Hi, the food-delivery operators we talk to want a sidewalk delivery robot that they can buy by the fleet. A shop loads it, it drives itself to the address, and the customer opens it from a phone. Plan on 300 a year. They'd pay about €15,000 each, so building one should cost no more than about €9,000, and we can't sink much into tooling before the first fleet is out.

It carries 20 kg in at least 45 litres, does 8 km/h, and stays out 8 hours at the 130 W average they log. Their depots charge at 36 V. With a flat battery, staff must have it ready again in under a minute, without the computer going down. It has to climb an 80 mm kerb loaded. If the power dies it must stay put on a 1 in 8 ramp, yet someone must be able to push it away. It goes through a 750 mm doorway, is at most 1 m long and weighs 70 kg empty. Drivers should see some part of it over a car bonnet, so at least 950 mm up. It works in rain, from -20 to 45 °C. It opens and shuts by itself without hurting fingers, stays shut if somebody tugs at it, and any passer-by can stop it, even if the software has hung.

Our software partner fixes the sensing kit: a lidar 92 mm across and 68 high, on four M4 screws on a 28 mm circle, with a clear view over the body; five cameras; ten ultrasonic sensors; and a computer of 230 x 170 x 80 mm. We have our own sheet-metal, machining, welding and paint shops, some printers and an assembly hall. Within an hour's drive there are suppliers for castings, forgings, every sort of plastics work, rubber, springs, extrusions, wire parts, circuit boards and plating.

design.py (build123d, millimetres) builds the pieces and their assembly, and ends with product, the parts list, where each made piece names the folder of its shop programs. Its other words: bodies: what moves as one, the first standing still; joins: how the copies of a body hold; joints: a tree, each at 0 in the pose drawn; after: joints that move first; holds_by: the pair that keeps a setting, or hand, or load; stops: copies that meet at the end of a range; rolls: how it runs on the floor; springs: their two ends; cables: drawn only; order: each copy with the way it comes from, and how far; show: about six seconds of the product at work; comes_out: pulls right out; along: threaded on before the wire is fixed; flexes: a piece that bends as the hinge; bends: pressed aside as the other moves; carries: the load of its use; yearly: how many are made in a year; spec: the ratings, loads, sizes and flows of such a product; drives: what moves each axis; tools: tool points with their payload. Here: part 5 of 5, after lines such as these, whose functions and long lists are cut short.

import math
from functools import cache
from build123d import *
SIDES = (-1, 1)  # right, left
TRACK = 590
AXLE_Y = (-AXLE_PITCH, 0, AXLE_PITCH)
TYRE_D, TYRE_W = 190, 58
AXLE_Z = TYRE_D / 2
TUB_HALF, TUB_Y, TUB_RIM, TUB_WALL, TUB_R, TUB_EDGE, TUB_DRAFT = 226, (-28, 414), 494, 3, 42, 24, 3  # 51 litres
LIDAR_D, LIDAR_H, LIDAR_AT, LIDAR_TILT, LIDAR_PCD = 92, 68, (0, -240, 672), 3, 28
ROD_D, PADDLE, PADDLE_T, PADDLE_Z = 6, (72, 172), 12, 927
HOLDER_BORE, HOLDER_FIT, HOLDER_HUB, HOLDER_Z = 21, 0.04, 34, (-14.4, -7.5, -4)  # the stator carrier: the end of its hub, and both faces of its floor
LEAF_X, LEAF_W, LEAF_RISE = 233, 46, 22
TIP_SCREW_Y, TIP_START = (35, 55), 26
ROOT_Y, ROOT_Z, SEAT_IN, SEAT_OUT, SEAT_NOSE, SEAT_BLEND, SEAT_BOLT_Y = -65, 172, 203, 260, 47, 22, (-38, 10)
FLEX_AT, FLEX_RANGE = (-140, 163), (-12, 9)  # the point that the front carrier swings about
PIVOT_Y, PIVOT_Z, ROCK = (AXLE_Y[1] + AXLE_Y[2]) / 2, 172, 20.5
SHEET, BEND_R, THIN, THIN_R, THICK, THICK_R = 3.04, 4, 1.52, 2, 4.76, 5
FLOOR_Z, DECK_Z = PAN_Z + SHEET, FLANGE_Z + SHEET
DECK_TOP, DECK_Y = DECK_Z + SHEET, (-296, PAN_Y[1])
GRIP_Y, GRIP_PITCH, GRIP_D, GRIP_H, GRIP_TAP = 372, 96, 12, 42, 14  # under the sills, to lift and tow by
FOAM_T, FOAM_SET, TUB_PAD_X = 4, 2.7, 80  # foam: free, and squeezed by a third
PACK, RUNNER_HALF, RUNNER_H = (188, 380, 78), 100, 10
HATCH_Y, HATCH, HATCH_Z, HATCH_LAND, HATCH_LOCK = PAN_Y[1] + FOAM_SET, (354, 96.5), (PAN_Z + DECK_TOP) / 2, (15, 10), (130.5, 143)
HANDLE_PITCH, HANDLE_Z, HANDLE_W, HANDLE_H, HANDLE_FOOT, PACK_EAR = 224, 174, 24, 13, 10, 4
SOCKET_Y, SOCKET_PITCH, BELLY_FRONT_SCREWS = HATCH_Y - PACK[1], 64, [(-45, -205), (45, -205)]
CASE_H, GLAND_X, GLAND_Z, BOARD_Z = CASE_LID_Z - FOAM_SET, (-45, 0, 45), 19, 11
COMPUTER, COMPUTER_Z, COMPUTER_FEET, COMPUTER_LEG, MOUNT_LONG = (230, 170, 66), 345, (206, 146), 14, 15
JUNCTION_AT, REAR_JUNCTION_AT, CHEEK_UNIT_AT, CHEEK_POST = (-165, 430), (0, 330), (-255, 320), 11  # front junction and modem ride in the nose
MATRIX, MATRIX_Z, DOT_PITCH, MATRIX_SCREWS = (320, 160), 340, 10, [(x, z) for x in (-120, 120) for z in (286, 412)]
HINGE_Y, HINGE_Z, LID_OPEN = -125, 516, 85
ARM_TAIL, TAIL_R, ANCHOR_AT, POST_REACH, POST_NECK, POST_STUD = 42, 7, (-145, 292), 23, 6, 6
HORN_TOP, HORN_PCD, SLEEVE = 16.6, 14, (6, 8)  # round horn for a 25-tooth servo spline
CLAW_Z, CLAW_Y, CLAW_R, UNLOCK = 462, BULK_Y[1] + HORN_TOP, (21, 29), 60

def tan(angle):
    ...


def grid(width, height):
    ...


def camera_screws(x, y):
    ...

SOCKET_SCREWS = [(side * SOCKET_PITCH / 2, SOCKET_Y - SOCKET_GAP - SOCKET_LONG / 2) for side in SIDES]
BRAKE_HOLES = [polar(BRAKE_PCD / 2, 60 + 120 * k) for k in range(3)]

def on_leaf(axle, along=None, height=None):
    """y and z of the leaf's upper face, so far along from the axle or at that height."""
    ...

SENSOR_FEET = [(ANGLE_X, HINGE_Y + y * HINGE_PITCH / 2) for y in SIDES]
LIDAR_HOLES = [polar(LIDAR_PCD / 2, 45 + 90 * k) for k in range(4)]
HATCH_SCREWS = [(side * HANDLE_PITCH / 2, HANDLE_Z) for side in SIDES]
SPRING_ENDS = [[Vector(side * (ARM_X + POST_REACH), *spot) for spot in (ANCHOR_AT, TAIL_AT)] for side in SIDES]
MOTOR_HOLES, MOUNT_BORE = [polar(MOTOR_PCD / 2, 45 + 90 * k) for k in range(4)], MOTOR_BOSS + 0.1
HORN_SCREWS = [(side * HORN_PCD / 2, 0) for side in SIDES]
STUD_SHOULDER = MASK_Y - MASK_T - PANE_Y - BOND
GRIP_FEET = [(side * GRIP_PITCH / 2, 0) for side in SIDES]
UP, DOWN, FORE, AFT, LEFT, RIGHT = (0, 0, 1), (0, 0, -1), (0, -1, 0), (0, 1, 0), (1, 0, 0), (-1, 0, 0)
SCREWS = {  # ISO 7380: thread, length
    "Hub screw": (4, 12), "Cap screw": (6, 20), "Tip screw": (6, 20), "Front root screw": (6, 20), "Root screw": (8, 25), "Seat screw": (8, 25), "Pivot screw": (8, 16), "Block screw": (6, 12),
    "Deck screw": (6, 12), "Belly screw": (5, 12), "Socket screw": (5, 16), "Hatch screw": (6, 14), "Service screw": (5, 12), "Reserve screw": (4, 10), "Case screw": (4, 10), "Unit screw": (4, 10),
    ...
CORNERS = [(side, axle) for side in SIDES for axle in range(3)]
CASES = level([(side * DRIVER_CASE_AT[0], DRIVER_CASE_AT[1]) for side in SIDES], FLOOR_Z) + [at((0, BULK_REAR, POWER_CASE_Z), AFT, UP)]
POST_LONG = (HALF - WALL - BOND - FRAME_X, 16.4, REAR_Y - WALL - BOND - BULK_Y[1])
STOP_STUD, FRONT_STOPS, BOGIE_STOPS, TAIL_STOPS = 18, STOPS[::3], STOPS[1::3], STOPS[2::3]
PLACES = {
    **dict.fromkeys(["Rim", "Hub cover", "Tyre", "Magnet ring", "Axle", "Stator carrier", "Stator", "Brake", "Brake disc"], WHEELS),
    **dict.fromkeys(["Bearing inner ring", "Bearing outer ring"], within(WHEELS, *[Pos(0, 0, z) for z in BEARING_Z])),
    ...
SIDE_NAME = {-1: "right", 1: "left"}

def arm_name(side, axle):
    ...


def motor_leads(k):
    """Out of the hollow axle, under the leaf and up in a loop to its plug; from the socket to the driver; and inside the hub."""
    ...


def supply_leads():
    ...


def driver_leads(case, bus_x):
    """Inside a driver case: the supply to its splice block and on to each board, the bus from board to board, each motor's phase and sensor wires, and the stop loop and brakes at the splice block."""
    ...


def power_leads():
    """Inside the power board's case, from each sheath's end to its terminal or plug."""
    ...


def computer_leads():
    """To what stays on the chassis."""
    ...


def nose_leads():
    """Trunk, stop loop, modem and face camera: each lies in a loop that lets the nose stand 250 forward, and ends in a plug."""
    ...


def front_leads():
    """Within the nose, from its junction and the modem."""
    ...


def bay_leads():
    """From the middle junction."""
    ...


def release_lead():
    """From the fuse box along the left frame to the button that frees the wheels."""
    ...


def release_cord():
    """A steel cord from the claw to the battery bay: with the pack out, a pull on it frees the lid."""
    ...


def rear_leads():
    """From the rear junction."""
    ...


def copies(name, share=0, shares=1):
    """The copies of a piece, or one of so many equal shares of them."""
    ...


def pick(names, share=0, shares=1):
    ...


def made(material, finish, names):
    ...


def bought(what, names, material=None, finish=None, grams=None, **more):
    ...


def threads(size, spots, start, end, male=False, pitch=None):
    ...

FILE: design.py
PINK, WHITE, GREY, DARK, BLACK, SMOKE = "#f0286e paint", "#f2f2f0 plastic", "#555c63 paint", "#24272b plastic", "black plastic", "#1b1d20 plastic"
CENTRE = [(0, 0)]
MOTOR_KIT = "frameless outer-rotor hub motor 36 V 100 W, wound for 1.2 N m/A, 4 N m at 225 rpm, 12 N m peak at 10 A, with Hall sensors and thermistor"
HUB_BRAKE = "flat spring-applied brake 3 N m, 71 x 17, hollow, disc for a 46 hexagon, coil 24 V, 16 W to lift and 1.4 W to hold"
GEAR_MOTOR = "planetary gear motor 56 mm, 24 V, 30 rpm, 10 N m, encoder, power-off brake (12 N m at the shaft), sealed, IP65"
DISPLAY = "potted white LED matrix module P10, 320 x 160, 5 V 15 W"
SCANNER = "lidar, 64 beams, 12 V 18 W, Ethernet, IP67"
PACK_CONNECTOR = "floating blind-mate battery connector, 2 x 70 A and 6 signal contacts, 5 of overtravel, potted, with a face seal, IP67"
INLET_FILTER = "louvred air inlet with a washable filter mat, 80 x 80 for a 68 cut-out, self-adhesive frame, IP54"
HELPER_SPRING = "cellular polyurethane helper spring 36 x 44, 40 N/mm and rising, 33 of travel, in a steel cup with stud M6 x 18"
JOUNCE_BUMPER = "cellular polyurethane jounce bumper 30 x 40, 29 of travel, in a steel cup with stud M6 x 18"
CAM_LOCK, LOCK_SERVO = "keyed compression cam lock, barrel 19 x 16, cam 35 x 20 x 4", "waterproof servo standard 65 g, digital, 270 deg, 3.2 N m, position feedback, IP67"

PIECES = {
    **made("ASA", PINK, "Nose, Left panel, Right panel, Rear panel, Lid"),
    **made("ASA", WHITE, "Band, Turret front, Turret rear, Shoulder cap"),
    **made("ASA", DARK, "Belly"),
    **made("ASA", "#d8202c plastic", "Stop pod"),
    **made("ABS", "light grey plastic", "Lid liner, Cargo tub"),
    **made("PC-ABS V0", "dark grey plastic", "Board case"),
    **made("PC", "#101214 clear", "Face window"),
    **made("PC", SMOKE, "Side lens, Left head lens, Right head lens, Tail lens"),
    **made("PC", "white plastic", "Side diffuser"),
    **made("acrylic", "#f2402c plastic", "Flag paddle"),
    **made("rubber NR", "black rubber", "Tyre"),
    **made("foam", "black rubber", "Case gasket, Hatch gasket"),
    **made("aluminium A356", "#3c4146 paint", "Rim, Hub cover"),
    **made("aluminium 6061-T6", GREY, "Wheel carrier, Left spring seat, Right spring seat, Rocker, Flag mount"),
    **made("aluminium 6061-T6", "aluminium", "Stator carrier, Pivot block, Hinge block, Motor mount, Striker block"),
    **made("aluminium 6061-T6", "black anodised aluminium", "Lidar seat"),
    **made("aluminium 6063-T6", "aluminium", "Mast rib"),
    **made("aluminium 5052-H32", "aluminium", "Pan, Deck, Left frame, Right frame, Front bulkhead, Rear bulkhead, Mast, Case lid, Service plate, Bay wall, Band cleat"),
    **made("aluminium 5052-H32", "black paint", "Face mask, Hatch, Rebound hanger"),
    **made("aluminium 5052-H32", GREY, "Stop plate"),
    **made("stainless steel 304", "stainless steel", "Axle cap, Tip plate, Root plate, Battery rail, Keeper, Left hinge arm, Right hinge arm, Lid tie, Lid spring, Striker, Claw, Claw bridge"),
    **made("stainless steel 303", "stainless steel", "Hinge pin"),
    **made("alloy steel 42CrMo4", "nickel", "Pivot pin"),
    **made("alloy steel 42CrMo4", "zinc steel", "Axle"),
    **made("spring steel", GREY, "Front leaf, Bogie leaf"),
    **made("FR4", "green", "Driver board, Power board"),
    **bought(MOTOR_KIT, "Stator", "electrical steel and copper", "copper", 1020),
    **bought(MOTOR_KIT, "Magnet ring", "steel and neodymium magnets", "steel", 430),
    **bought(HUB_BRAKE, "Brake", "steel and copper", "zinc steel", 350, threads=threads(4, BRAKE_HOLES, HOLDER_Z[2], HOLDER_Z[2] + 8)),
    **bought(HUB_BRAKE, "Brake disc", "phenolic laminate", "dark grey", 15),
    **bought("slotted spring pin ISO 8752 8 x 32, heavy duty, zinc flake", "Rebound pin", "spring steel", "zinc steel", 7.5),
    **bought("BEARING 6203", "Bearing inner ring, Bearing outer ring"),
    **bought("rotary shaft seal 17 x 30 x 7, type A, nbr", "Shaft seal", "rubber NBR", "black rubber", 6),
    **bought("ORING 123x2", "Hub O-ring", "rubber NBR"),
    **bought("magnetic encoder ring 60 x 70 x 2, 100 poles", "Encoder ring", "bonded ferrite", "dark grey", 8),
    **bought("magnetic encoder read head, 5 V 0.1 W", "Encoder reader", "epoxy", BLACK, 2),
    **bought("flanged plain bush 20 x 23 x 16.5, flange 30, plastic", "Pivot bush", "acetal (POM)", "dark grey plastic", 3),
    **bought("flanged plain bush 16 x 18 x 12, flange 24, plastic", "Hinge bush", "acetal (POM)", "dark grey plastic", 1.3),
    **bought("rubber bump stop 20 x 30, stud M6 x 18", "Front bump stop", "rubber", "black rubber", 18, threads=threads(6, CENTRE, 0, STOP_STUD, True)),
    **bought(HELPER_SPRING, "Bogie bump stop", "foam", "black rubber", 21),
    **bought(HELPER_SPRING, "Bogie cup", "steel", "zinc steel", 31, threads=threads(6, CENTRE, 0, STOP_STUD, True)),
    **bought(JOUNCE_BUMPER, "Tail bumper", "foam", "black rubber", 14),
    **bought(JOUNCE_BUMPER, "Tail cup", "steel", "zinc steel", 25, threads=threads(6, CENTRE, 0, STOP_STUD, True)),
    **bought("sealed lithium-ion battery pack 36 V 40 Ah (1440 Wh), with protection board, thermistor, heater and 40 A slow fuse", "Main pack", "aluminium", "dark grey paint", 7500),
    **bought("flat strap handle 20 wide, rubber on a sliding steel band, 224 between centres, 13 high, feet tapped M6", "Handle", "PA6", BLACK, 60, threads=threads(6, [(x, 0) for x, _ in HATCH_SCREWS], 0, HANDLE_FOOT - 1)),
    **bought("bow handle 12 round, 96 between centres, 42 high, tapped M6, 1000 N", "Grip", "aluminium", "black anodised aluminium", 46, threads=threads(6, GRIP_FEET, 0, GRIP_TAP)),
    **bought("self-adhesive rubber foot 20 x 7", "Tub buffer", "rubber", "black rubber", 2.5),
    **bought("self-adhesive foam pad 60 x 30 x 9, with a slip film", "Pack pad", "foam", "black rubber", 3),
    **bought(PACK_CONNECTOR, "Pack socket", "PA6-GF30", BLACK, 140, threads=threads(5, [(x, y - SOCKET_Y) for x, y in SOCKET_SCREWS], 0, 12)),
    **bought(PACK_CONNECTOR, "Socket seal", "foam", "black rubber", 2),
    **bought("sealed lithium-ion battery pack with two separate strings of 25.2 V 3 Ah (76 Wh), 15 A, each with protection board, thermistor and a 0.5 A charger for 30 to 42 V, on a flange", "Reserve pack", "ABS", "blue plastic", 1200),
    **bought(CAM_LOCK, "Lock barrel", "zinc", "chrome", 18, threads=threads(19, CENTRE, 0, -16, True, 1)),
    **bought(CAM_LOCK, "Lock plug", "zinc", "chrome", 15),
    **bought(CAM_LOCK, "Lock cam", "steel", "zinc steel", 28),
    **bought("thin panel nut M19x1, hexagon 22, 3 thick, brass", "Lock nut", "brass", "brass", 3, threads=threads(19, CENTRE, 0, 3, pitch=1)),
    **bought("sealed fanless ARM computer with camera, CAN and Ethernet ports that feed its sensors, 18 to 48 V, 40 W", "Computer", "aluminium", "black paint", 2900, threads=threads(4, grid(*COMPUTER_FEET), 0, 12)),
    **bought("rubber buffer mount 15 x 15 M4, two studs 10 mm", "Computer mount", "rubber", "black rubber", 8, threads=threads(4, CENTRE, 0, -10, True) + threads(4, CENTRE, MOUNT_LONG, MOUNT_LONG + 10, True)),
    **bought("sealed DC contactor 100 A, coil 12 V 3 W, with terminal boots", "Contactor", "PA6-GF30", BLACK, 190),
    **bought("sealed fuse box, 60 V 80 A, with minus bar and four through terminals; switched 2 x 30 A, unswitched 10 A and 3 A, separate 7.5 A, IP67", "Fuse box", "PA6-GF30", BLACK, 180),
    **bought("lever splicing block, 2 poles of 4 mm2, 32 A, and 2 of 1 mm2", "Splice block", "PA6", "orange plastic", 12),
    **bought("thermal gap pad 72 x 64 x 9.5, 3 W/mK", "Gap pad", "silicone", "grey rubber", 110),
    **bought("axial fan 80 x 80 x 25, 12 V 2 W, 64 m3/h, IP68", "Fan", "PBT-GF30", BLACK, 85),
    **bought(INLET_FILTER, "Inlet louvre", "ASA", BLACK, 20),
    **bought(INLET_FILTER, "Inlet mat", "foam", "black rubber", 1),
    **bought("self-adhesive closed-cell foam strip 3.5 x 2.3", "Belly seal", "foam", "black rubber", 1),
    **bought("sealed panel socket M16, 3 x 15 A and 10 signal contacts, with moulded lead, IP67", "Motor socket", "PA6", BLACK, 14, threads=threads(16, CENTRE, -SHEET, 8, True, 1)),
    **bought("sealed angled push-fit plug, keyed, 3 x 15 A and 10 signal contacts, IP67", "Motor plug", "PA6", BLACK, 12),
    **bought("inertial measurement unit, 5 V 0.5 W, IP67", "Inertial unit", "aluminium", "orange paint", 80),
    **bought("cellular modem, 12 V 5 W, IP67", "Modem", "aluminium", "black paint", 160),
    **bought("sealed I/O junction with keyed plugs, 12 V and 5 V, 8 A, CAN, IP67", "Harness junction", "PA6-GF30", BLACK, 130),
    **bought("satellite receiver with patch antenna, 5 V 0.5 W, IP67", "Satellite receiver", "ABS", BLACK, 45),
    **bought("waterproof speaker 52 mm, 8 ohm 3 W", "Speaker", "steel", BLACK, 60),
    **bought("self-adhesive cellular antenna 70 x 20", "Antenna", "PET", BLACK, 5),
    **bought("potted LED head lamp module with a 40 x 15 degree optic, white, 12 V 3 W", "Head lamp", "epoxy", SMOKE, 14),
    **bought("potted LED module, amber, 12 V 1 W", "Side lamp, Marker lamp", "epoxy", "orange plastic", 8),
    **bought("round LED tail lamp 50 with reflex reflector, red, 12 V 1 W, IP67", "Tail lamp", "acrylic", "red plastic", 16),
    **bought("ultrasonic sensor 20 mm with a conical bezel 38, 12 V 0.2 W, IP67", "Face sonar", "PBT", SMOKE, 18),
    **bought("ultrasonic sensor 20 mm, 12 V 0.2 W, IP67", "Head sonar, Tail sonar, Rear sonar", "PBT", SMOKE, 14),
    **bought("self-adhesive rubber bezel 26 for an M12 lens", "Camera bezel", "rubber", "black rubber", 0.8),
    **bought(DISPLAY, "Matrix", "PC", BLACK, 420, threads=threads(3, [(x, z - MATRIX_Z) for x, z in MATRIX_SCREWS], 0, -8)),
    **bought(DISPLAY, "Lit dots", "epoxy", "white plastic", 2),
    **bought("camera, 190 degree lens, 12 V 1 W, IP69K", "Wide camera", "aluminium", "black paint", 30, threads=threads(3, camera_screws(0, 0), 0, -6)),
    **bought("camera, long-focus lens, 12 V 2 W, IP67", "Long camera", "aluminium", "black paint", 130, threads=threads(3, camera_screws(0, 0), 0, 6)),
    **bought(SCANNER, "Lidar", "aluminium", "#101012 paint", 720, threads=threads(4, LIDAR_HOLES, 0, 8)),
    **bought(SCANNER, "Lidar cap", "aluminium", "#6a6e72 paint", 50),
    **bought("latching stop button 16 mm, one normally closed contact, 24 V 3 A, IP67, with a plug", "Stop button", "PA6", "#2c2f33 plastic", 18, threads=threads(16, CENTRE, 0, -14, True, 1)),
    **bought("momentary push button 16 mm, one normally open contact, 36 V 10 A, IP67, with a plug", "Release button", "PA6", "yellow plastic", 18, threads=threads(16, CENTRE, 0, -14, True, 1)),
    **bought("thin panel nut M16x1, hexagon 19, 2.5 thick, brass", "Button nut, Release nut, Socket nut", "brass", "brass", 2, threads=threads(16, CENTRE, 0, 2.5, pitch=1)),
    **bought("sprung whip base, hollow stud M8, for a 6 mm rod", "Flag base", "steel", BLACK, 70, threads=threads(8, CENTRE, 0, -10, True)),
    **bought("glass-fibre tube 6 x 3", "Flag rod", "glass fibre", "#2a2226 plastic", 18),
    **bought("wired red lamp 3 mm, 5 V 0.1 W", "Flag lamp", "epoxy", "red plastic", 0.1),
    **bought("self-adhesive foam strip 40 x 4", "Tub pad", "foam", "black rubber", 6),
    **bought("EPDM bulb seal 8 x 10, joined to a ring", "Lid seal", "rubber EPDM", "black rubber", 70),
    **bought("self-adhesive EPDM strip 21 x 2", "Lap seal", "rubber EPDM", "black rubber", 28, flexible=True),
    **bought("self-adhesive closed-cell foam strip 3.5 x 3", "Seam seal", "foam", "black rubber", 1.5),
    **bought("self-adhesive miniature safety edge 6 x 20, switches at 15 N, 8k2 end resistor, IP65, with a plug", "Pinch strip, Rear strip", "rubber EPDM", "black rubber", 35),
    **bought("grooved post for an extension spring, hexagon 10, 23 to the groove, stud M5 x 6 with nylon patch", "Spring post", "stainless steel", "stainless steel", 17, threads=threads(5, CENTRE, 0, -POST_STUD, True)),
    **bought("absolute magnetic angle encoder, 12 bit, 5 V 0.1 W, IP67", "Angle sensor", "PBT-GF30", BLACK, 25, threads=threads(5, [(0, y - HINGE_Y) for _, y in SENSOR_FEET], 0, 11)),
    **bought("ring magnet 12 x 4 x 4, magnetised across", "Angle magnet", "neodymium", "nickel", 3),
    **bought(GEAR_MOTOR, "Lid motor", "steel", "steel", 1950, threads=threads(5, MOTOR_HOLES, 0, -10)),
    **bought(GEAR_MOTOR, "Lid motor shaft", "steel", "steel", 35),
    **bought(LOCK_SERVO, "Servo", "PA6-GF30", BLACK, 64),
    **bought(LOCK_SERVO, "Servo spline", "brass", "brass", 1, threads=threads(3, CENTRE, 15.4, 10)),
    **bought("round aluminium horn 20 mm for a 25-tooth spline, tapped M3 on 14 mm", "Servo horn", "aluminium", "aluminium", 3, threads=threads(3, HORN_SCREWS, HORN_TOP, HORN_TOP - 3)),
    **bought("aluminium round spacer M3 x 8, plain, outside 6", "Claw sleeve", "aluminium", "aluminium", 0.5),
    **bought("nylon P-clip 6 mm, 10 wide, M4, black", "Cable clip", "PA6", BLACK, 0.7, flexible=True),
    **bought("nylon gland M12 x 1.5 for cable of 3.5 to 7 mm, IP68", "Gland", "PA6", BLACK, 3, threads=threads(12, CENTRE, 0, -8, True, 1.5)),
    **bought("nylon gland M16 x 1.5 for cable of 4.5 to 10 mm, IP68", "Supply gland", "PA6", BLACK, 6, threads=threads(16, CENTRE, 0, -8, True, 1.5)),
    **bought("nylon lock nut M16 x 1.5, 22 across flats", "Supply gland nut", "PA6", BLACK, 1.5, threads=threads(16, CENTRE, 0, 5, pitch=1.5)),
    **bought("membrane vent M12 x 1.5, nylon, IP68", "Vent", "PA6", BLACK, 2, threads=threads(12, CENTRE, 0, -8, True, 1.5)),
    **bought("nylon lock nut M12 x 1.5, 18 across flats", "Gland nut", "PA6", BLACK, 1, threads=threads(12, CENTRE, 0, 5, pitch=1.5)),
    **{name: bought(f"rubber grommet for a {hole} mm hole, {hole} x {bore}, {wall} mm panel", name, "rubber", "black rubber", round(hole / 7), flexible=True)[name]
       for name, hole, bore, wall in (("Belly grommet", 22, 16, 3.5), ("Pin grommet", 30, 25, 3.5), ("Deck grommet", 20, 15, 3), ("Plate grommet", 30, 24, 3), ("Bay grommet", 12, 6, 3),
                                      ("Supply grommet", 20, 15, 3), ("Harness grommet", 30, 24, 3), ("Bulkhead grommet", 40, 32, 3))},
    **{name: bought(f"bonding collar M5 x {length:.1f} on a perforated foot 30", name, "stainless steel", "stainless steel", round(6 + 0.6 * length), threads=threads(5, CENTRE, 0, 12))[name]
       for name, length in zip(("Side post", "Nose post", "Rear post"), POST_LONG)},
    **bought(f"bonding collar M4 x {CHEEK_POST} on a perforated foot 30", "Unit post", "stainless steel", "stainless steel", 12, threads=threads(4, CENTRE, 0, CHEEK_POST - 2)),
    **bought("bonding stud M4 x 10 with a shoulder, on a foot 18", "Face stud", "stainless steel", "blackened steel", 4, threads=threads(4, CENTRE, STUD_SHOULDER, STUD_SHOULDER + 10, True)),
    **bought("STANDOFF M4x40", "Standoff"),
    **bought("sealed blind rivet 4.8 x 14, aluminium, grip 8 to 9.5", "Sill rivet", "aluminium AlMg3.5", "aluminium", 1, set=True),
    **bought("sealed blind rivet 4.8 x 11, aluminium, grip 5 to 6.5", "Frame rivet, Bay rivet", "aluminium AlMg3.5", "aluminium", 0.9, set=True),
    **bought("sealed blind rivet 4.8 x 12.5, aluminium, grip 6.5 to 8", "Mast rivet", "aluminium AlMg3.5", "aluminium", 1, set=True),
    **bought("CLINCH M5", "Pan nut, Mast nut, Post nut, Cleat nut"),
    **bought("CLINCH M5", "Rail nut", "stainless steel 17-4PH", "stainless steel"),  # the hardened type (SP), for the rail's stainless sheet
    **bought("CLINCH M4", "Plate nut, Deck nut, Bulkhead nut, Rear nut, Clip nut, Turret nut"),
    **bought("CLINCH M3", "Shoulder nut"),
    **bought("ISO7040 M6", "Bump stop nut"),
    **bought("ISO10511 M4", "Mount nut, Servo nut, Face nut"),
    **bought("large or penny washer ISO7093 M8, 24 x 2, zinc steel", "Pivot washer", "zinc steel", "zinc steel", 6),
    **bought("large or penny washer ISO7093 M6, 18 x 1.6, zinc steel", "Hinge washer, Hanger washer", "zinc steel", "zinc steel", 3),
    **bought("large or penny washer ISO7093 M5, 15 x 1, zinc steel", "Belly washer, Flag washer", "zinc steel", "zinc steel", 1.2),
    **bought("thick washer DIN 7349 M5, 15 x 2, zinc steel", "Panel washer", "zinc steel", "zinc steel", 2.4),
    **bought("large or penny washer ISO7093 M4, 12 x 1, zinc steel", "Clip washer, Striker washer", "zinc steel", "zinc steel", 0.8),
    **bought("ISO4026 M6x8 with nylon patch", "Set screw"),
    **bought("TAPPING 2.9x9.5", "Board screw"),
    **{name: {"bought": f"ISO7380 M{size}x{length}" + " with nylon patch" * (name != "Servo screw")} for name, (size, length) in SCREWS.items()},
}

TURNING = "Rim, Hub cover, Tyre, Magnet ring, Bearing outer ring, Shaft seal, Hub O-ring, Encoder ring, Hub screw, Brake disc"
STANDING = "Axle, Stator carrier, Stator, Brake, Brake screw, Bearing inner ring, Encoder reader, Wheel carrier, Axle cap, Cap screw, Tip screw"
WHEEL_NAMES = [f"{SIDE_NAME[side]} {('front', 'middle', 'rear')[axle]} wheel" for side, axle in CORNERS]
CORNER_PARTS = [pick(STANDING, k, 6) + copies("Tip plate", k, 8) for k in range(6)]
BODIES = {
    "chassis": [],
    **{arm_name(side, 0): CORNER_PARTS[3 * k] + copies("Rebound pin", k, 2) for k, side in enumerate(SIDES)},
    **{arm_name(side, 1): CORNER_PARTS[3 * k + 1] + CORNER_PARTS[3 * k + 2] + pick("Bogie leaf, Rocker, Pivot bush, Root plate, Root screw", k, 2) for k, side in enumerate(SIDES)},
    **{name: pick(TURNING, k, 6) for k, name in enumerate(WHEEL_NAMES)},
    "lid": pick("Lid, Lid liner, Left hinge arm, Right hinge arm, Lid tie, Striker block, Striker, Striker washer, Striker screw, Hinge pin, Hinge washer, Hinge screw, Set screw, Lid motor shaft, Angle magnet") + copies("Spring post", 1, 2),
    "claw": pick("Claw, Servo spline, Servo horn, Horn screw, Claw sleeve, Claw screw"),
    "battery": pick("Main pack, Hatch, Hatch gasket, Handle, Hatch screw, Lock barrel, Lock nut"),
    "key": pick("Lock plug, Lock cam"),
}


def joined(how, name, hosts):
    """Each copy of a piece to the host of its share."""
    hosts = pick(hosts)
    return [[copy, host, how] for k, host in enumerate(hosts) for copy in copies(name, k, len(hosts))]


JOINS = [
    # The hub bearings are pressed into rim and cover while these lie on the anvil; the axle slides into their inner rings, and its shoulders lie between them
    *[join for name, hosts in (
        ("Stator carrier", "Axle"), ("Shaft seal", "Hub cover"), ("Pivot bush", "Rocker"), ("Hinge bush", "Hinge block"), ("Servo horn", "Servo spline"),
        ("Post nut", "Right frame, Left frame"), ("Cleat nut", "Band cleat"), ("Motor plug", "Motor socket"), ("Deck nut", "Deck"),
        ("Pan nut", "Pan"), ("Rail nut", "Battery rail"), ("Plate nut", "Service plate"), ("Bulkhead nut", "Front bulkhead"), ("Mast nut", "Front bulkhead"),
        ("Rear nut", "Rear bulkhead"), ("Clip nut", "Right frame, Left frame"), ("Turret nut", "Mast"), ("Shoulder nut", "Mast")) for join in joined("press", name, hosts)],
    *[[ring, host, "press"] for k in range(6) for ring, host in zip(copies("Bearing outer ring", k, 6), pick("Hub cover, Rim", k, 6))],
    *[[post, host, "press"] for k, host in enumerate(("Pan-1", "Pan-1", "Front bulkhead-1")) for post in copies("Standoff", k, 3)],
    *[[pin, f"Wheel carrier-{3 * k + 1}", "press"] for k, pin in enumerate(copies("Rebound pin"))],
    *[join for name, hosts in (
        ("Tyre", "Rim"), ("Magnet ring", "Rim"), ("Stator", "Stator carrier"), ("Encoder ring", "Hub cover"), ("Encoder reader", "Stator carrier"),
        ("Face window", "Nose"), ("Face stud", "Face window"), ("Side diffuser", "Nose"), ("Side lens", "Side diffuser"), ("Left head lens", "Nose"), ("Right head lens", "Nose"), ("Tail lens", "Right panel, Left panel"),
        ("Antenna", "Nose"), ("Nose post", "Nose"), ("Unit post", "Nose"), ("Side post", "Right panel, Left panel"),
        ("Marker lamp", "Right head lens, Left head lens, Right frame, Left frame"), ("Side lamp", "Side diffuser"), ("Head lamp", "Face mask"), ("Tail lamp", "Rear panel"),
        ("Face sonar", "Face window"), ("Camera bezel", "Face window"), ("Head sonar", "Right head lens, Left head lens"), ("Tail sonar", "Tail lens"), ("Rear sonar", "Rear panel"),
        ("Rear post", "Rear panel"), ("Turret front", "Nose"), ("Stop pod", "Nose"), ("Stop plate", "Stop pod"),
        ("Flag rod", "Flag base"), ("Flag paddle", "Flag rod"), ("Flag lamp", "Flag rod"), ("Satellite receiver", "Front bulkhead"), ("Speaker", "Pan"),
        ("Tub pad", "Deck"), ("Lid seal", "Cargo tub"), ("Band cleat", "Band"), ("Lap seal", "Band"), ("Seam seal", "Band"),
        ("Tub buffer", "Right frame, Left frame"), ("Pack pad", "Deck"), ("Pinch strip", "Right panel, Left panel"), ("Rear strip", "Rear panel"),
        ("Hatch gasket", "Hatch"), ("Bay wall", "Pan"), ("Bay wall", "Deck"), ("Pack socket", "Bay wall"), ("Belly seal", "Belly"), ("Inlet louvre", "Belly"),
        ("Lid liner", "Lid"), ("Left hinge arm", "Lid"), ("Right hinge arm", "Lid"), ("Striker block", "Lid")) for join in joined("glue", name, hosts)],
    *[[copy, host, "glue"] for copy, host in zip(pick("Splice block, Gap pad, Angle magnet"), pick("Board case, Hinge pin"))],
    *[["Lid tie-1", arm, "weld"] for arm in pick("Left hinge arm, Right hinge arm")],
    *[["Cargo tub-1", host, "rests"] for host in pick("Left frame, Right frame")],
]


def outward(copy):
    name, number = copy.rsplit("-", 1)
    return tuple(round(v, 4) + 0.0 for v in Plane(PLACES[name][int(number) - 1]).z_dir)


def put(names, way, travel):
    return [{"put": pick(names) if isinstance(names, str) else names, "from": [round(v, 4) for v in way], "travel": travel}]


def fit(names, travel=30, sign=1):
    """Each copy along its own axis; like copies that come the same way go in together."""
    steps = {}
    for copy in pick(names) if isinstance(names, str) else names:
        steps.setdefault((copy.rsplit("-", 1)[0], outward(copy)), []).append(copy)
    return [step for (_, way), same in steps.items() for step in put(same, [sign * v for v in way], travel)]


def built(name, first, *steps):
    return [{"group": name, "steps": [{"put": pick(first) if isinstance(first, str) else first}, *sum(steps, [])]}]


def wheel_steps(k):
    """The magnet ring is pressed to its shoulder and cures in the rim. A guide then leads the axle in with the brake lifted, and the rim is turned until its hexagon takes the disc."""
    own = lambda names: pick(names, k, 6)
    cover_bearing, rim_bearing = (pick("Bearing inner ring, Bearing outer ring", 2 * k + n, 12) for n in range(2))
    out, name = Vector(CORNERS[k][0], 0, 0), WHEEL_NAMES[k]
    return [
        *built(f"axle of {name}", own("Axle"), fit(own("Stator carrier"), 90, -1), put(own("Brake, Brake disc"), out, 40), fit(own("Brake screw, Encoder reader")), put(own("Stator"), -out, 100)),
        *built(f"cover of {name}", own("Hub cover"), put(cover_bearing, out, 20), fit(own("Shaft seal"), 15, -1), fit(own("Hub O-ring, Encoder ring"), 15)),
        *built(name, own("Rim"), fit(own("Tyre"), 60, -1), put(rim_bearing, -out, 50), put(own("Magnet ring"), -out, 50), put([f"@axle of {name}"], -out, 60),
               put([f"@cover of {name}"], -out, 80), fit(own("Hub screw"))),
    ]


def carrier_steps(k):
    return fit(pick("Wheel carrier", k, 6), 40) + fit(pick("Tip plate", k, 8), 30, -1) + fit(pick("Tip screw", k, 6))


def suspension_steps(k):
    side = SIDES[k]
    own, arm, bogie = (lambda names: pick(names, k, 2)), arm_name(side, 0), arm_name(side, 1)
    return [
        *built(arm, own("Front leaf"), put(f"{SIDE_NAME[side].title()} spring seat", UP, 20), fit(copies("Tip plate", 6 + k, 8), 20, -1), fit(own("Front root screw")), carrier_steps(3 * k), fit(own("Rebound pin"), 30, -1)),
        *put([f"@{arm}"], (side, 0, 0), 70), *fit(own("Seat screw")),
        *built(bogie, own("Rocker"), fit(own("Pivot bush")), put(own("Bogie leaf"), DOWN, 20), fit(own("Root plate"), 20, -1), fit(own("Root screw")), carrier_steps(3 * k + 1), carrier_steps(3 * k + 2)),
        *put([f"@{bogie}"], (side, 0, 0), 70), *fit(pick("Pivot washer, Pivot screw", 2 * k + 1, 4)),
    ]


def hanging_steps(k):
    """The cap bridges the axle's flats and clamps them; its screws take 5 N m, crosswise."""
    down = [-v for v in outward(f"Wheel carrier-{k + 1}")]
    return put([f"@{WHEEL_NAMES[k]}"], down, 30) + put(pick("Axle cap", k, 6), down, 20) + fit(pick("Cap screw, Motor plug", k, 6))


def case_steps(k, boards, screws):
    own, name = (lambda names: pick(names, k, 3)), f"case {k + 1}"
    return [*built(name, own("Board case"), fit(own("Gland, Supply gland, Vent")), fit(own("Gland nut, Supply gland nut"), 12), fit(pick("Splice block, Gap pad")[k:k + 1], 40), fit(boards, 40), fit(screws, 40)),
            *put([f"@{name}"], outward(f"Board case-{k + 1}"), 200), *fit(own("Case gasket, Case lid, Case screw"), 200)]


def frame_steps(k):
    name = f"{SIDE_NAME[SIDES[k]]} frame"
    return built(name, name.capitalize(), fit(pick("Clip nut, Post nut, Cable clip, Clip washer, Clip screw", k, 2)), fit(copies("Spring post", k, 4))) + put([f"@{name}"], UP, 30)


def panel_steps(k):
    side, own = SIDES[k], (lambda names: pick(names, k, 2))
    name = f"{SIDE_NAME[side]} side"
    flag = put("Flag mount", RIGHT, 20) + fit("Flag washer, Flag screw") if side < 0 else []
    return [*built(name, f"{SIDE_NAME[side].title()} panel", put(own("Tail lens"), (-side, 0, 0), 30), fit(own("Tail sonar")), fit(own("Side post"), 20, -1), put(own("Pinch strip"), (-side, 0, 0), 20), flag), *put([f"@{name}"], (side, 0, 0), 60)]


# Service: a wheel comes off with its plug and its cap's four screws. With the tub lifted out, the service plate gives the drivers; four screws from inside free the
# rear panel, a side panel, or the nose with the turret's front, whose four leads are long enough to unplug with it drawn off; four nuts free the face's mask.
# Two screws under the shelf, reached with the lid open and the tub out, free the band, and with it the lid's pins and drive.
BOARD_SCREWS, NOSE_SLIDE = copies("Board screw"), 90
ORDER = [
    *[step for k in range(6) for step in wheel_steps(k)],
    {"put": ["Pan-1"]},
    *fit("Pan nut"), *fit(copies("Standoff")[:8], 45, -1), *fit("Motor socket", 20, -1), *fit("Socket nut", 20),
    *fit("Pivot block", 20, -1), *fit("Block screw"), *put("Keeper", RIGHT, 20), *fit("Keeper screw"),
    *built("bay wall", "Bay wall", fit("Bay grommet", 10)), *put(["@bay wall"], UP, 100), *fit(copies("Bay rivet", 0, 2)),
    *built("belly", "Belly", fit("Belly grommet, Pin grommet", 10), fit("Belly seal"), put("Inlet louvre, Inlet mat", DOWN, 30)), *put(["@belly"], DOWN, 100),
    *[step for k in range(2) for step in built(f"rail {k + 1}", copies("Battery rail", k, 2), fit(copies("Rail nut", k, 2))) + put([f"@rail {k + 1}"], UP, 30)],
    *put("Pack socket, Socket seal", UP, 90), *fit("Speaker", 90), *fit("Belly washer, Belly screw, Socket screw"),
    *fit("Pivot pin", 90), *[step for k in (0, 2) for step in fit(pick("Pivot washer, Pivot screw", k, 4))],
    *[step for k in range(2) for step in case_steps(k, copies("Driver board", k, 2), BOARD_SCREWS[12 * k:12 * k + 12])],
    *built("deck", "Deck", fit("Deck nut"), fit("Deck grommet", 10), fit("Pack pad")), *put(["@deck"], UP, 30), *fit("Deck screw"), *fit(copies("Bay rivet", 1, 2)),
    *[step for k in range(2) for step in frame_steps(k)],
    *fit("Sill rivet"), *fit(copies("Harness grommet")[:4], 10), *fit(copies("Marker lamp", 1, 2)),
    *built("front wall", "Front bulkhead", fit("Bulkhead nut, Mast nut"), fit(copies("Standoff", 2, 3), 45, -1), fit("Bulkhead grommet, Supply grommet", 10), fit(["Harness junction-2"]), fit(copies("Unit screw", 5, 7)),
           put("Hinge block", UP, 20), fit("Hinge bush"), fit("Hinge pin", 50, -1), fit("Angle magnet", 10, -1), fit("Angle sensor", 50), fit("Hinge block screw")),
    *put(["@front wall"], FORE, 60), *fit("Fan"), *fit("Fan screw", 40),
    *built("rear wall", "Rear bulkhead", fit("Rear nut"), fit(copies("Harness grommet")[4:], 10), put("Servo, Servo spline", AFT, 40), fit("Servo screw, Servo nut")),
    *put(["@rear wall"], AFT, 60), *fit("Frame rivet"),
    *put("Rebound hanger, Grip", DOWN, 30), *fit("Hanger washer, Hanger screw, Grip screw"),
    *fit("Front bump stop", 30, -1), *put("Bogie bump stop, Bogie cup, Tail bumper, Tail cup", DOWN, 30), *fit("Bump stop nut"),
    *case_steps(2, ["Power board-1"], BOARD_SCREWS[24:]),
    *fit(["Harness junction-3"]), *fit(copies("Unit screw", 6, 7)),
    *built("computer", "Computer", fit("Computer mount", 20, -1)), *put(["@computer"], FORE, 30), *fit("Mount nut", 200),
    *built("service plate", "Service plate", fit("Plate nut"), fit("Plate grommet", 10), fit("Contactor, Inertial unit, Fuse box"), fit(copies("Unit screw")[:6]), fit("Reserve pack"), fit("Reserve screw", 80)),
    {"put": ["@service plate"], "path": [[0, 0, 8], [0, 200, 0], [0, 0, 300]]}, *fit("Service screw"),
    *built("lid drive", "Motor mount", put("Lid motor, Lid motor shaft", RIGHT, 40), fit("Motor screw")), *put(["@lid drive"], RIGHT, 40),
    {"put": copies("Mount screw"), "path": [[0, 0, -20], [0, 200, 0]]}, *fit("Set screw, Satellite receiver"),
    *[step for k in range(2) for step in suspension_steps(k)],
    *[step for k in range(6) for step in hanging_steps(k)],
    *built("mast", "Mast", fit("Turret nut, Shoulder nut"), put("Mast rib", FORE, 30), fit("Mast rivet"), fit("Lidar seat"), put("Lidar, Lidar cap", outward("Lidar-1"), 30), fit("Lidar screw"), fit("Long camera"), fit(copies("Wide camera", 1, 2), 20, -1), fit("Camera screw")),
    *put(["@mast"], UP, 300), *fit("Mast screw"), *put("Turret rear", AFT, 30), *fit("Turret screw"), *fit("Shoulder cap", 50), *fit("Shoulder screw"),
    *built("mask", "Face mask", put("Matrix, Lit dots", AFT, 20), fit("Matrix screw"), fit(["Wide camera-1"], 20, -1), fit("Face camera screw"), fit("Head lamp", 20, -1)),
    *built("stop", "Stop pod", fit("Stop plate"), fit("Stop button", 40), fit("Button nut", 40)),
    *built("nose", "Nose", put("Face window", FORE, 20), fit("Face stud"), put(["@mask"], AFT, 40), fit("Face nut"), put("Right head lens", LEFT, 30), put("Left head lens", RIGHT, 30),
           put(["Side diffuser-1"], LEFT, 20), put(["Side diffuser-2"], RIGHT, 20), put(["Side lens-1"], RIGHT, 20), put(["Side lens-2"], LEFT, 20),
           fit("Camera bezel, Face sonar, Head sonar, Side lamp, Antenna"), fit(copies("Marker lamp", 0, 2)), fit("Nose post, Unit post", 20, -1), fit(["Modem-1", "Harness junction-1"]), fit(copies("Unit screw")[6:10]),
           put("Turret front", UP, 60), put(["@stop"], outward("Stop pod-1"), 50)),
    {"put": ["@nose"], "path": [[0, -NOSE_SLIDE, -round(NOSE_SLIDE * tan(LIDAR_TILT), 2)], [0, -230, 0]]},
    *[step for k in range(2) for step in panel_steps(k)],
    *built("hatch", "Hatch", put("Lock barrel, Lock plug", AFT, 40), fit("Lock nut"), put("Lock cam", FORE, 20), fit("Handle, Hatch gasket")),
    *built("battery", "Main pack", put(["@hatch"], AFT, 40), fit("Hatch screw")), *put(["@battery"], AFT, 420),  # with its lock turned open
    *fit("Servo horn"), *put("Claw", AFT, 50), *fit("Horn screw, Claw sleeve, Claw screw, Claw bridge, Bridge screw", 50),
    *built("tail", "Rear panel", put("Rear strip", FORE, 20), fit("Rear sonar, Tail lamp"), fit("Release button, Release nut", 40), fit("Rear post", 20, -1), fit(["Wide camera-2"], 20, -1), fit("Rear camera screw")), *put(["@tail"], AFT, 60),
    *fit("Panel washer, Panel screw"),
    *fit("Tub pad, Tub buffer"), *put("Cargo tub", UP, 320), *fit("Lid seal"),
    *built("lid frame", "Left hinge arm", put("Lid tie", RIGHT, 20), put("Right hinge arm", RIGHT, 20), fit(copies("Spring post", 1, 2))),
    *built("lid", "Lid", put(["@lid frame"], DOWN, 60), put("Striker block", DOWN, 60), put("Striker", RIGHT, 20), fit("Striker washer, Striker screw"), put("Lid liner", DOWN, 60)),
    *put(["@lid"], UP, 120), *fit("Hinge washer, Hinge screw"),  # the servo holds the claw open
    *put("Lid spring", UP, 260),
    *[step for k in range(2) for step in built(f"cleat {k + 1}", copies("Band cleat", k, 2), fit(copies("Cleat nut", k, 2), 10))],
    *built("band", "Band", put(["@cleat 1"], DOWN, 20), put(["@cleat 2"], DOWN, 20), put("Lap seal", DOWN, 20), put("Seam seal", FORE, 20)), *put(["@band"], UP, 80),
    {"put": copies("Band screw"), "path": [[0, 0, -20], [0, 260, 0], [0, 0, 150]]},  # with the lid open and the tub lifted out
    *fit("Flag base"), *fit("Flag rod", 40), *fit("Flag lamp"), *put("Flag paddle", UP, 50),
]

product = {
    "name": "Six-wheeled sidewalk delivery robot",
    "yearly": 300,
    "pieces": PIECES,
    "bodies": BODIES,
    "joins": JOINS,
    "joints": [
        *[{"name": f"{SIDE_NAME[side]} spring", "type": "hinge", "on": "chassis", "moves": arm_name(side, 0), "at": [side * LEAF_X, *FLEX_AT], "axis": LEFT, "range": FLEX_RANGE, "flexes": f"Front leaf-{k + 1}"}
          for k, side in enumerate(SIDES)],
        *[{"name": arm_name(side, 1), "type": "hinge", "on": "chassis", "moves": arm_name(side, 1), "at": [side * LEAF_X, PIVOT_Y, PIVOT_Z], "axis": LEFT, "range": [-ROCK, ROCK], "holds_by": "load"} for side in SIDES],
        *[{"name": name, "type": "hinge", "on": arm_name(side, axle), "moves": name, "at": [side * TRACK / 2, AXLE_Y[axle], AXLE_Z], "axis": LEFT} for name, (side, axle) in zip(WHEEL_NAMES, CORNERS)],
        {"name": "lid lock", "type": "hinge", "on": "chassis", "moves": "claw", "at": [0, CLAW_Y, CLAW_Z], "axis": AFT, "range": [0, UNLOCK]},
        {"name": "lid", "type": "hinge", "on": "chassis", "moves": "lid", "at": [0, HINGE_Y, HINGE_Z], "axis": LEFT, "range": [0, LID_OPEN], "after": {"lid lock": UNLOCK}},
        {"name": "battery", "type": "slide", "on": "chassis", "moves": "battery", "at": [0, HATCH_Y, FLOOR_Z], "axis": AFT, "range": [0, PACK[1]], "comes_out": True, "after": {"battery lock": 90}},
        {"name": "battery lock", "type": "hinge", "on": "battery", "moves": "key", "at": [HATCH_LOCK[0], HATCH_Y, HATCH_LOCK[1]], "axis": FORE, "range": [0, 90], "holds_by": ["Lock barrel-1", "Lock plug-1"]},
    ],
    "stops": [{"joint": arm_name(side, 1), "at": way * ROCK, "between": [f"Wheel carrier-{3 * k + 2 + (way > 0)}", f"{'Tail' if way > 0 else 'Bogie'} cup-{k + 1}"]} for k, side in enumerate(SIDES) for way in SIDES]
             + [{"joint": f"{SIDE_NAME[side]} spring", "at": FLEX_RANGE[1], "between": pick("Rebound pin, Rebound hanger", k, 2)} for k, side in enumerate(SIDES)],
    "bends": [[bumper, f"Wheel carrier-{3 * k + axle + 1}"] for k in range(2) for axle, bumper in enumerate(pick("Front bump stop, Bogie bump stop, Tail bumper", k, 2))],
    "springs": [{"copy": f"Front leaf-{k + 1}", "from": ["chassis", [side * LEAF_X, ROOT_Y, ROOT_Z]], "to": [arm_name(side, 0), [side * LEAF_X, *on_leaf(0, TIP_SCREW_Y[0])]]} for k, side in enumerate(SIDES)]
               + [{"copy": spring, "from": ["chassis", list(low)], "to": ["lid", list(high)]} for spring, (low, high) in zip(copies("Lid spring"), SPRING_ENDS)],
    "drives": [
        *[{"joint": name, "by": pick("Stator, Magnet ring", k, 6), "rated": 4, "peak": 12, "speed": 1338, "brake": True} for k, name in enumerate(WHEEL_NAMES)],
        {"joint": "lid", "by": ["Lid motor-1", "Lid motor shaft-1"], "rated": 10, "peak": 13.5, "speed": 140, "brake": True},
        {"joint": "lid lock", "by": ["Servo-1", "Servo spline-1"], "rated": 0.7, "peak": 2.2, "speed": 300},
    ],
    "rolls": {"along": FORE, "wheels": [[name, f"Tyre-{k + 1}"] for k, name in enumerate(WHEEL_NAMES)]},
    "tools": [{"on": "Cargo tub-1", "at": [0, sum(TUB_Y) / 2, DECK_TOP + FOAM_T + TUB_WALL], "payload_kg": 20}],
    "carries": [{"on": ["Cargo tub-1"], "newtons": 250}],

    # Rails
    #   Pack, 36 V (30 to 42), 60 A peak: 40 A slow fuse, socket, two 10 mm2 leads; plus to the contactor's live stud, minus to the fuse box's bar. Its signal contacts go to the middle junction.
    #   Drive, 36 V, 20 A, 60 A peak: the contactor's switched stud, two 30 A fuses, a 2 x 4 mm2 lead to each driver case, and its splice block to three fused boards.
    #   The power board precharges it through 50 ohm for half a second, and closes the contactor on under 1.5 V (20 A).
    #   Logic, 36 V, 3.5 A, 8 A peak: the live stud, a 10 A fuse, the power board, and through its load switch the computer, which feeds lidar, cameras, modem, receiver, inertial unit, speaker, fan and the drivers' logic.
    #   Reserve, 25.2 V (29.4 when full): always under the main pack, so its diode conducts only while that is out. A second string in its case feeds only the release button. Their chargers share a 3 A way on the live side of the fuse box.
    #   The main pack switches the robot on; without it the controller holds the converters on for ten minutes, then shuts the computer down and lets go, which opens the load switch too.
    #   24 V, 5 A, from the power board, only while the stop loop is closed: the lid motor (0.6 A; 3 A at most, opening) and its brake, and the six wheel brakes (4 A to lift, 1.2 A to hold).
    #   12 V, 3 A, from the power board: lamps, sonars, junctions and the stop loop.
    #   5 V, 5 A, from the power board: LED matrix, flag lamp, lid sensors, and the lock servo through a switch that the stop loop holds on.
    # Wheels: one driver board each, 3.3 A rated and 10 A peak. A 6 mm lead, plugged in at the belly, holds three phases, Hall sensors, thermistor, encoder and brake.
    # The logic lead also takes coil, stop loop, precharge and brakes to the fuse box's through terminals; two thin cores in each driver case's supply lead take stop loop and brakes on to its splice block.
    # Drivers: CAN from the computer, one lead a case. Lid encoder, angle sensor and servo signal: the power board's controller, through the junctions; the servo's feedback: the rear junction.
    # Stop button: normally closed; it feeds the contactor's coil, the drivers' gates, the 24 V converter and the switches of wheel brakes, precharge and servo, and the controller reads it.
    # Pressed, it cuts all eight drives and all seven brake coils without any processor; no coil hangs on a rail that the motors can feed.
    # Release button: while it is held, its own string in the reserve pack lifts the wheel brakes through a 7.5 A way of the fuse box, with or without pack, boards or stop loop.
    # The 9.5 mm harness runs from the power board to the middle junction, and from there an 8 mm trunk to the front one and a 6 mm trunk to the rear one, each with 12 V, 5 V and CAN.
    # Front junction: matrix, four sonars, head lamps, two markers. Middle: side lamps, flag, lid motor, angle sensor, and the pinch strips, which reverse the lid.
    # Rear: servo, six sonars, tail lamps, two markers, and the rear strip, which reverses the lid too. Each camera has its own coax to the computer.
    "cables": [*[cable for k in range(6) for cable in motor_leads(k)], *supply_leads(), *driver_leads(CASES[0], GLAND_X[0]), *driver_leads(CASES[1], GLAND_X[2]), *power_leads(), *computer_leads(), *front_leads(), *nose_leads(), *bay_leads(), *rear_leads(), release_lead(), release_cord()],
    "order": ORDER,
    "show": [
        {"move": {"roll": 500}, "seconds": 1.6},
        {"move": {"lid lock": UNLOCK}, "seconds": 0.3},
        {"move": {"lid": LID_OPEN}, "seconds": 1.5},
        {"light": True, "seconds": 0.4},
        {"move": {"lid": 0}, "seconds": 1.5},
        {"move": {"lid lock": 0}, "seconds": 0.3},
        {"move": {"roll": 0}, "seconds": 1.6},
    ],
    "spec": {"size": [2 * (TRACK / 2 + TYRE_W / 2), None, PADDLE_Z + PADDLE[1]], "grams": 70000, "volts": 36, "watts": 130, "run_hours": 8,
             "use": "vehicle, outdoor", "celsius": [-20, 45]},
}
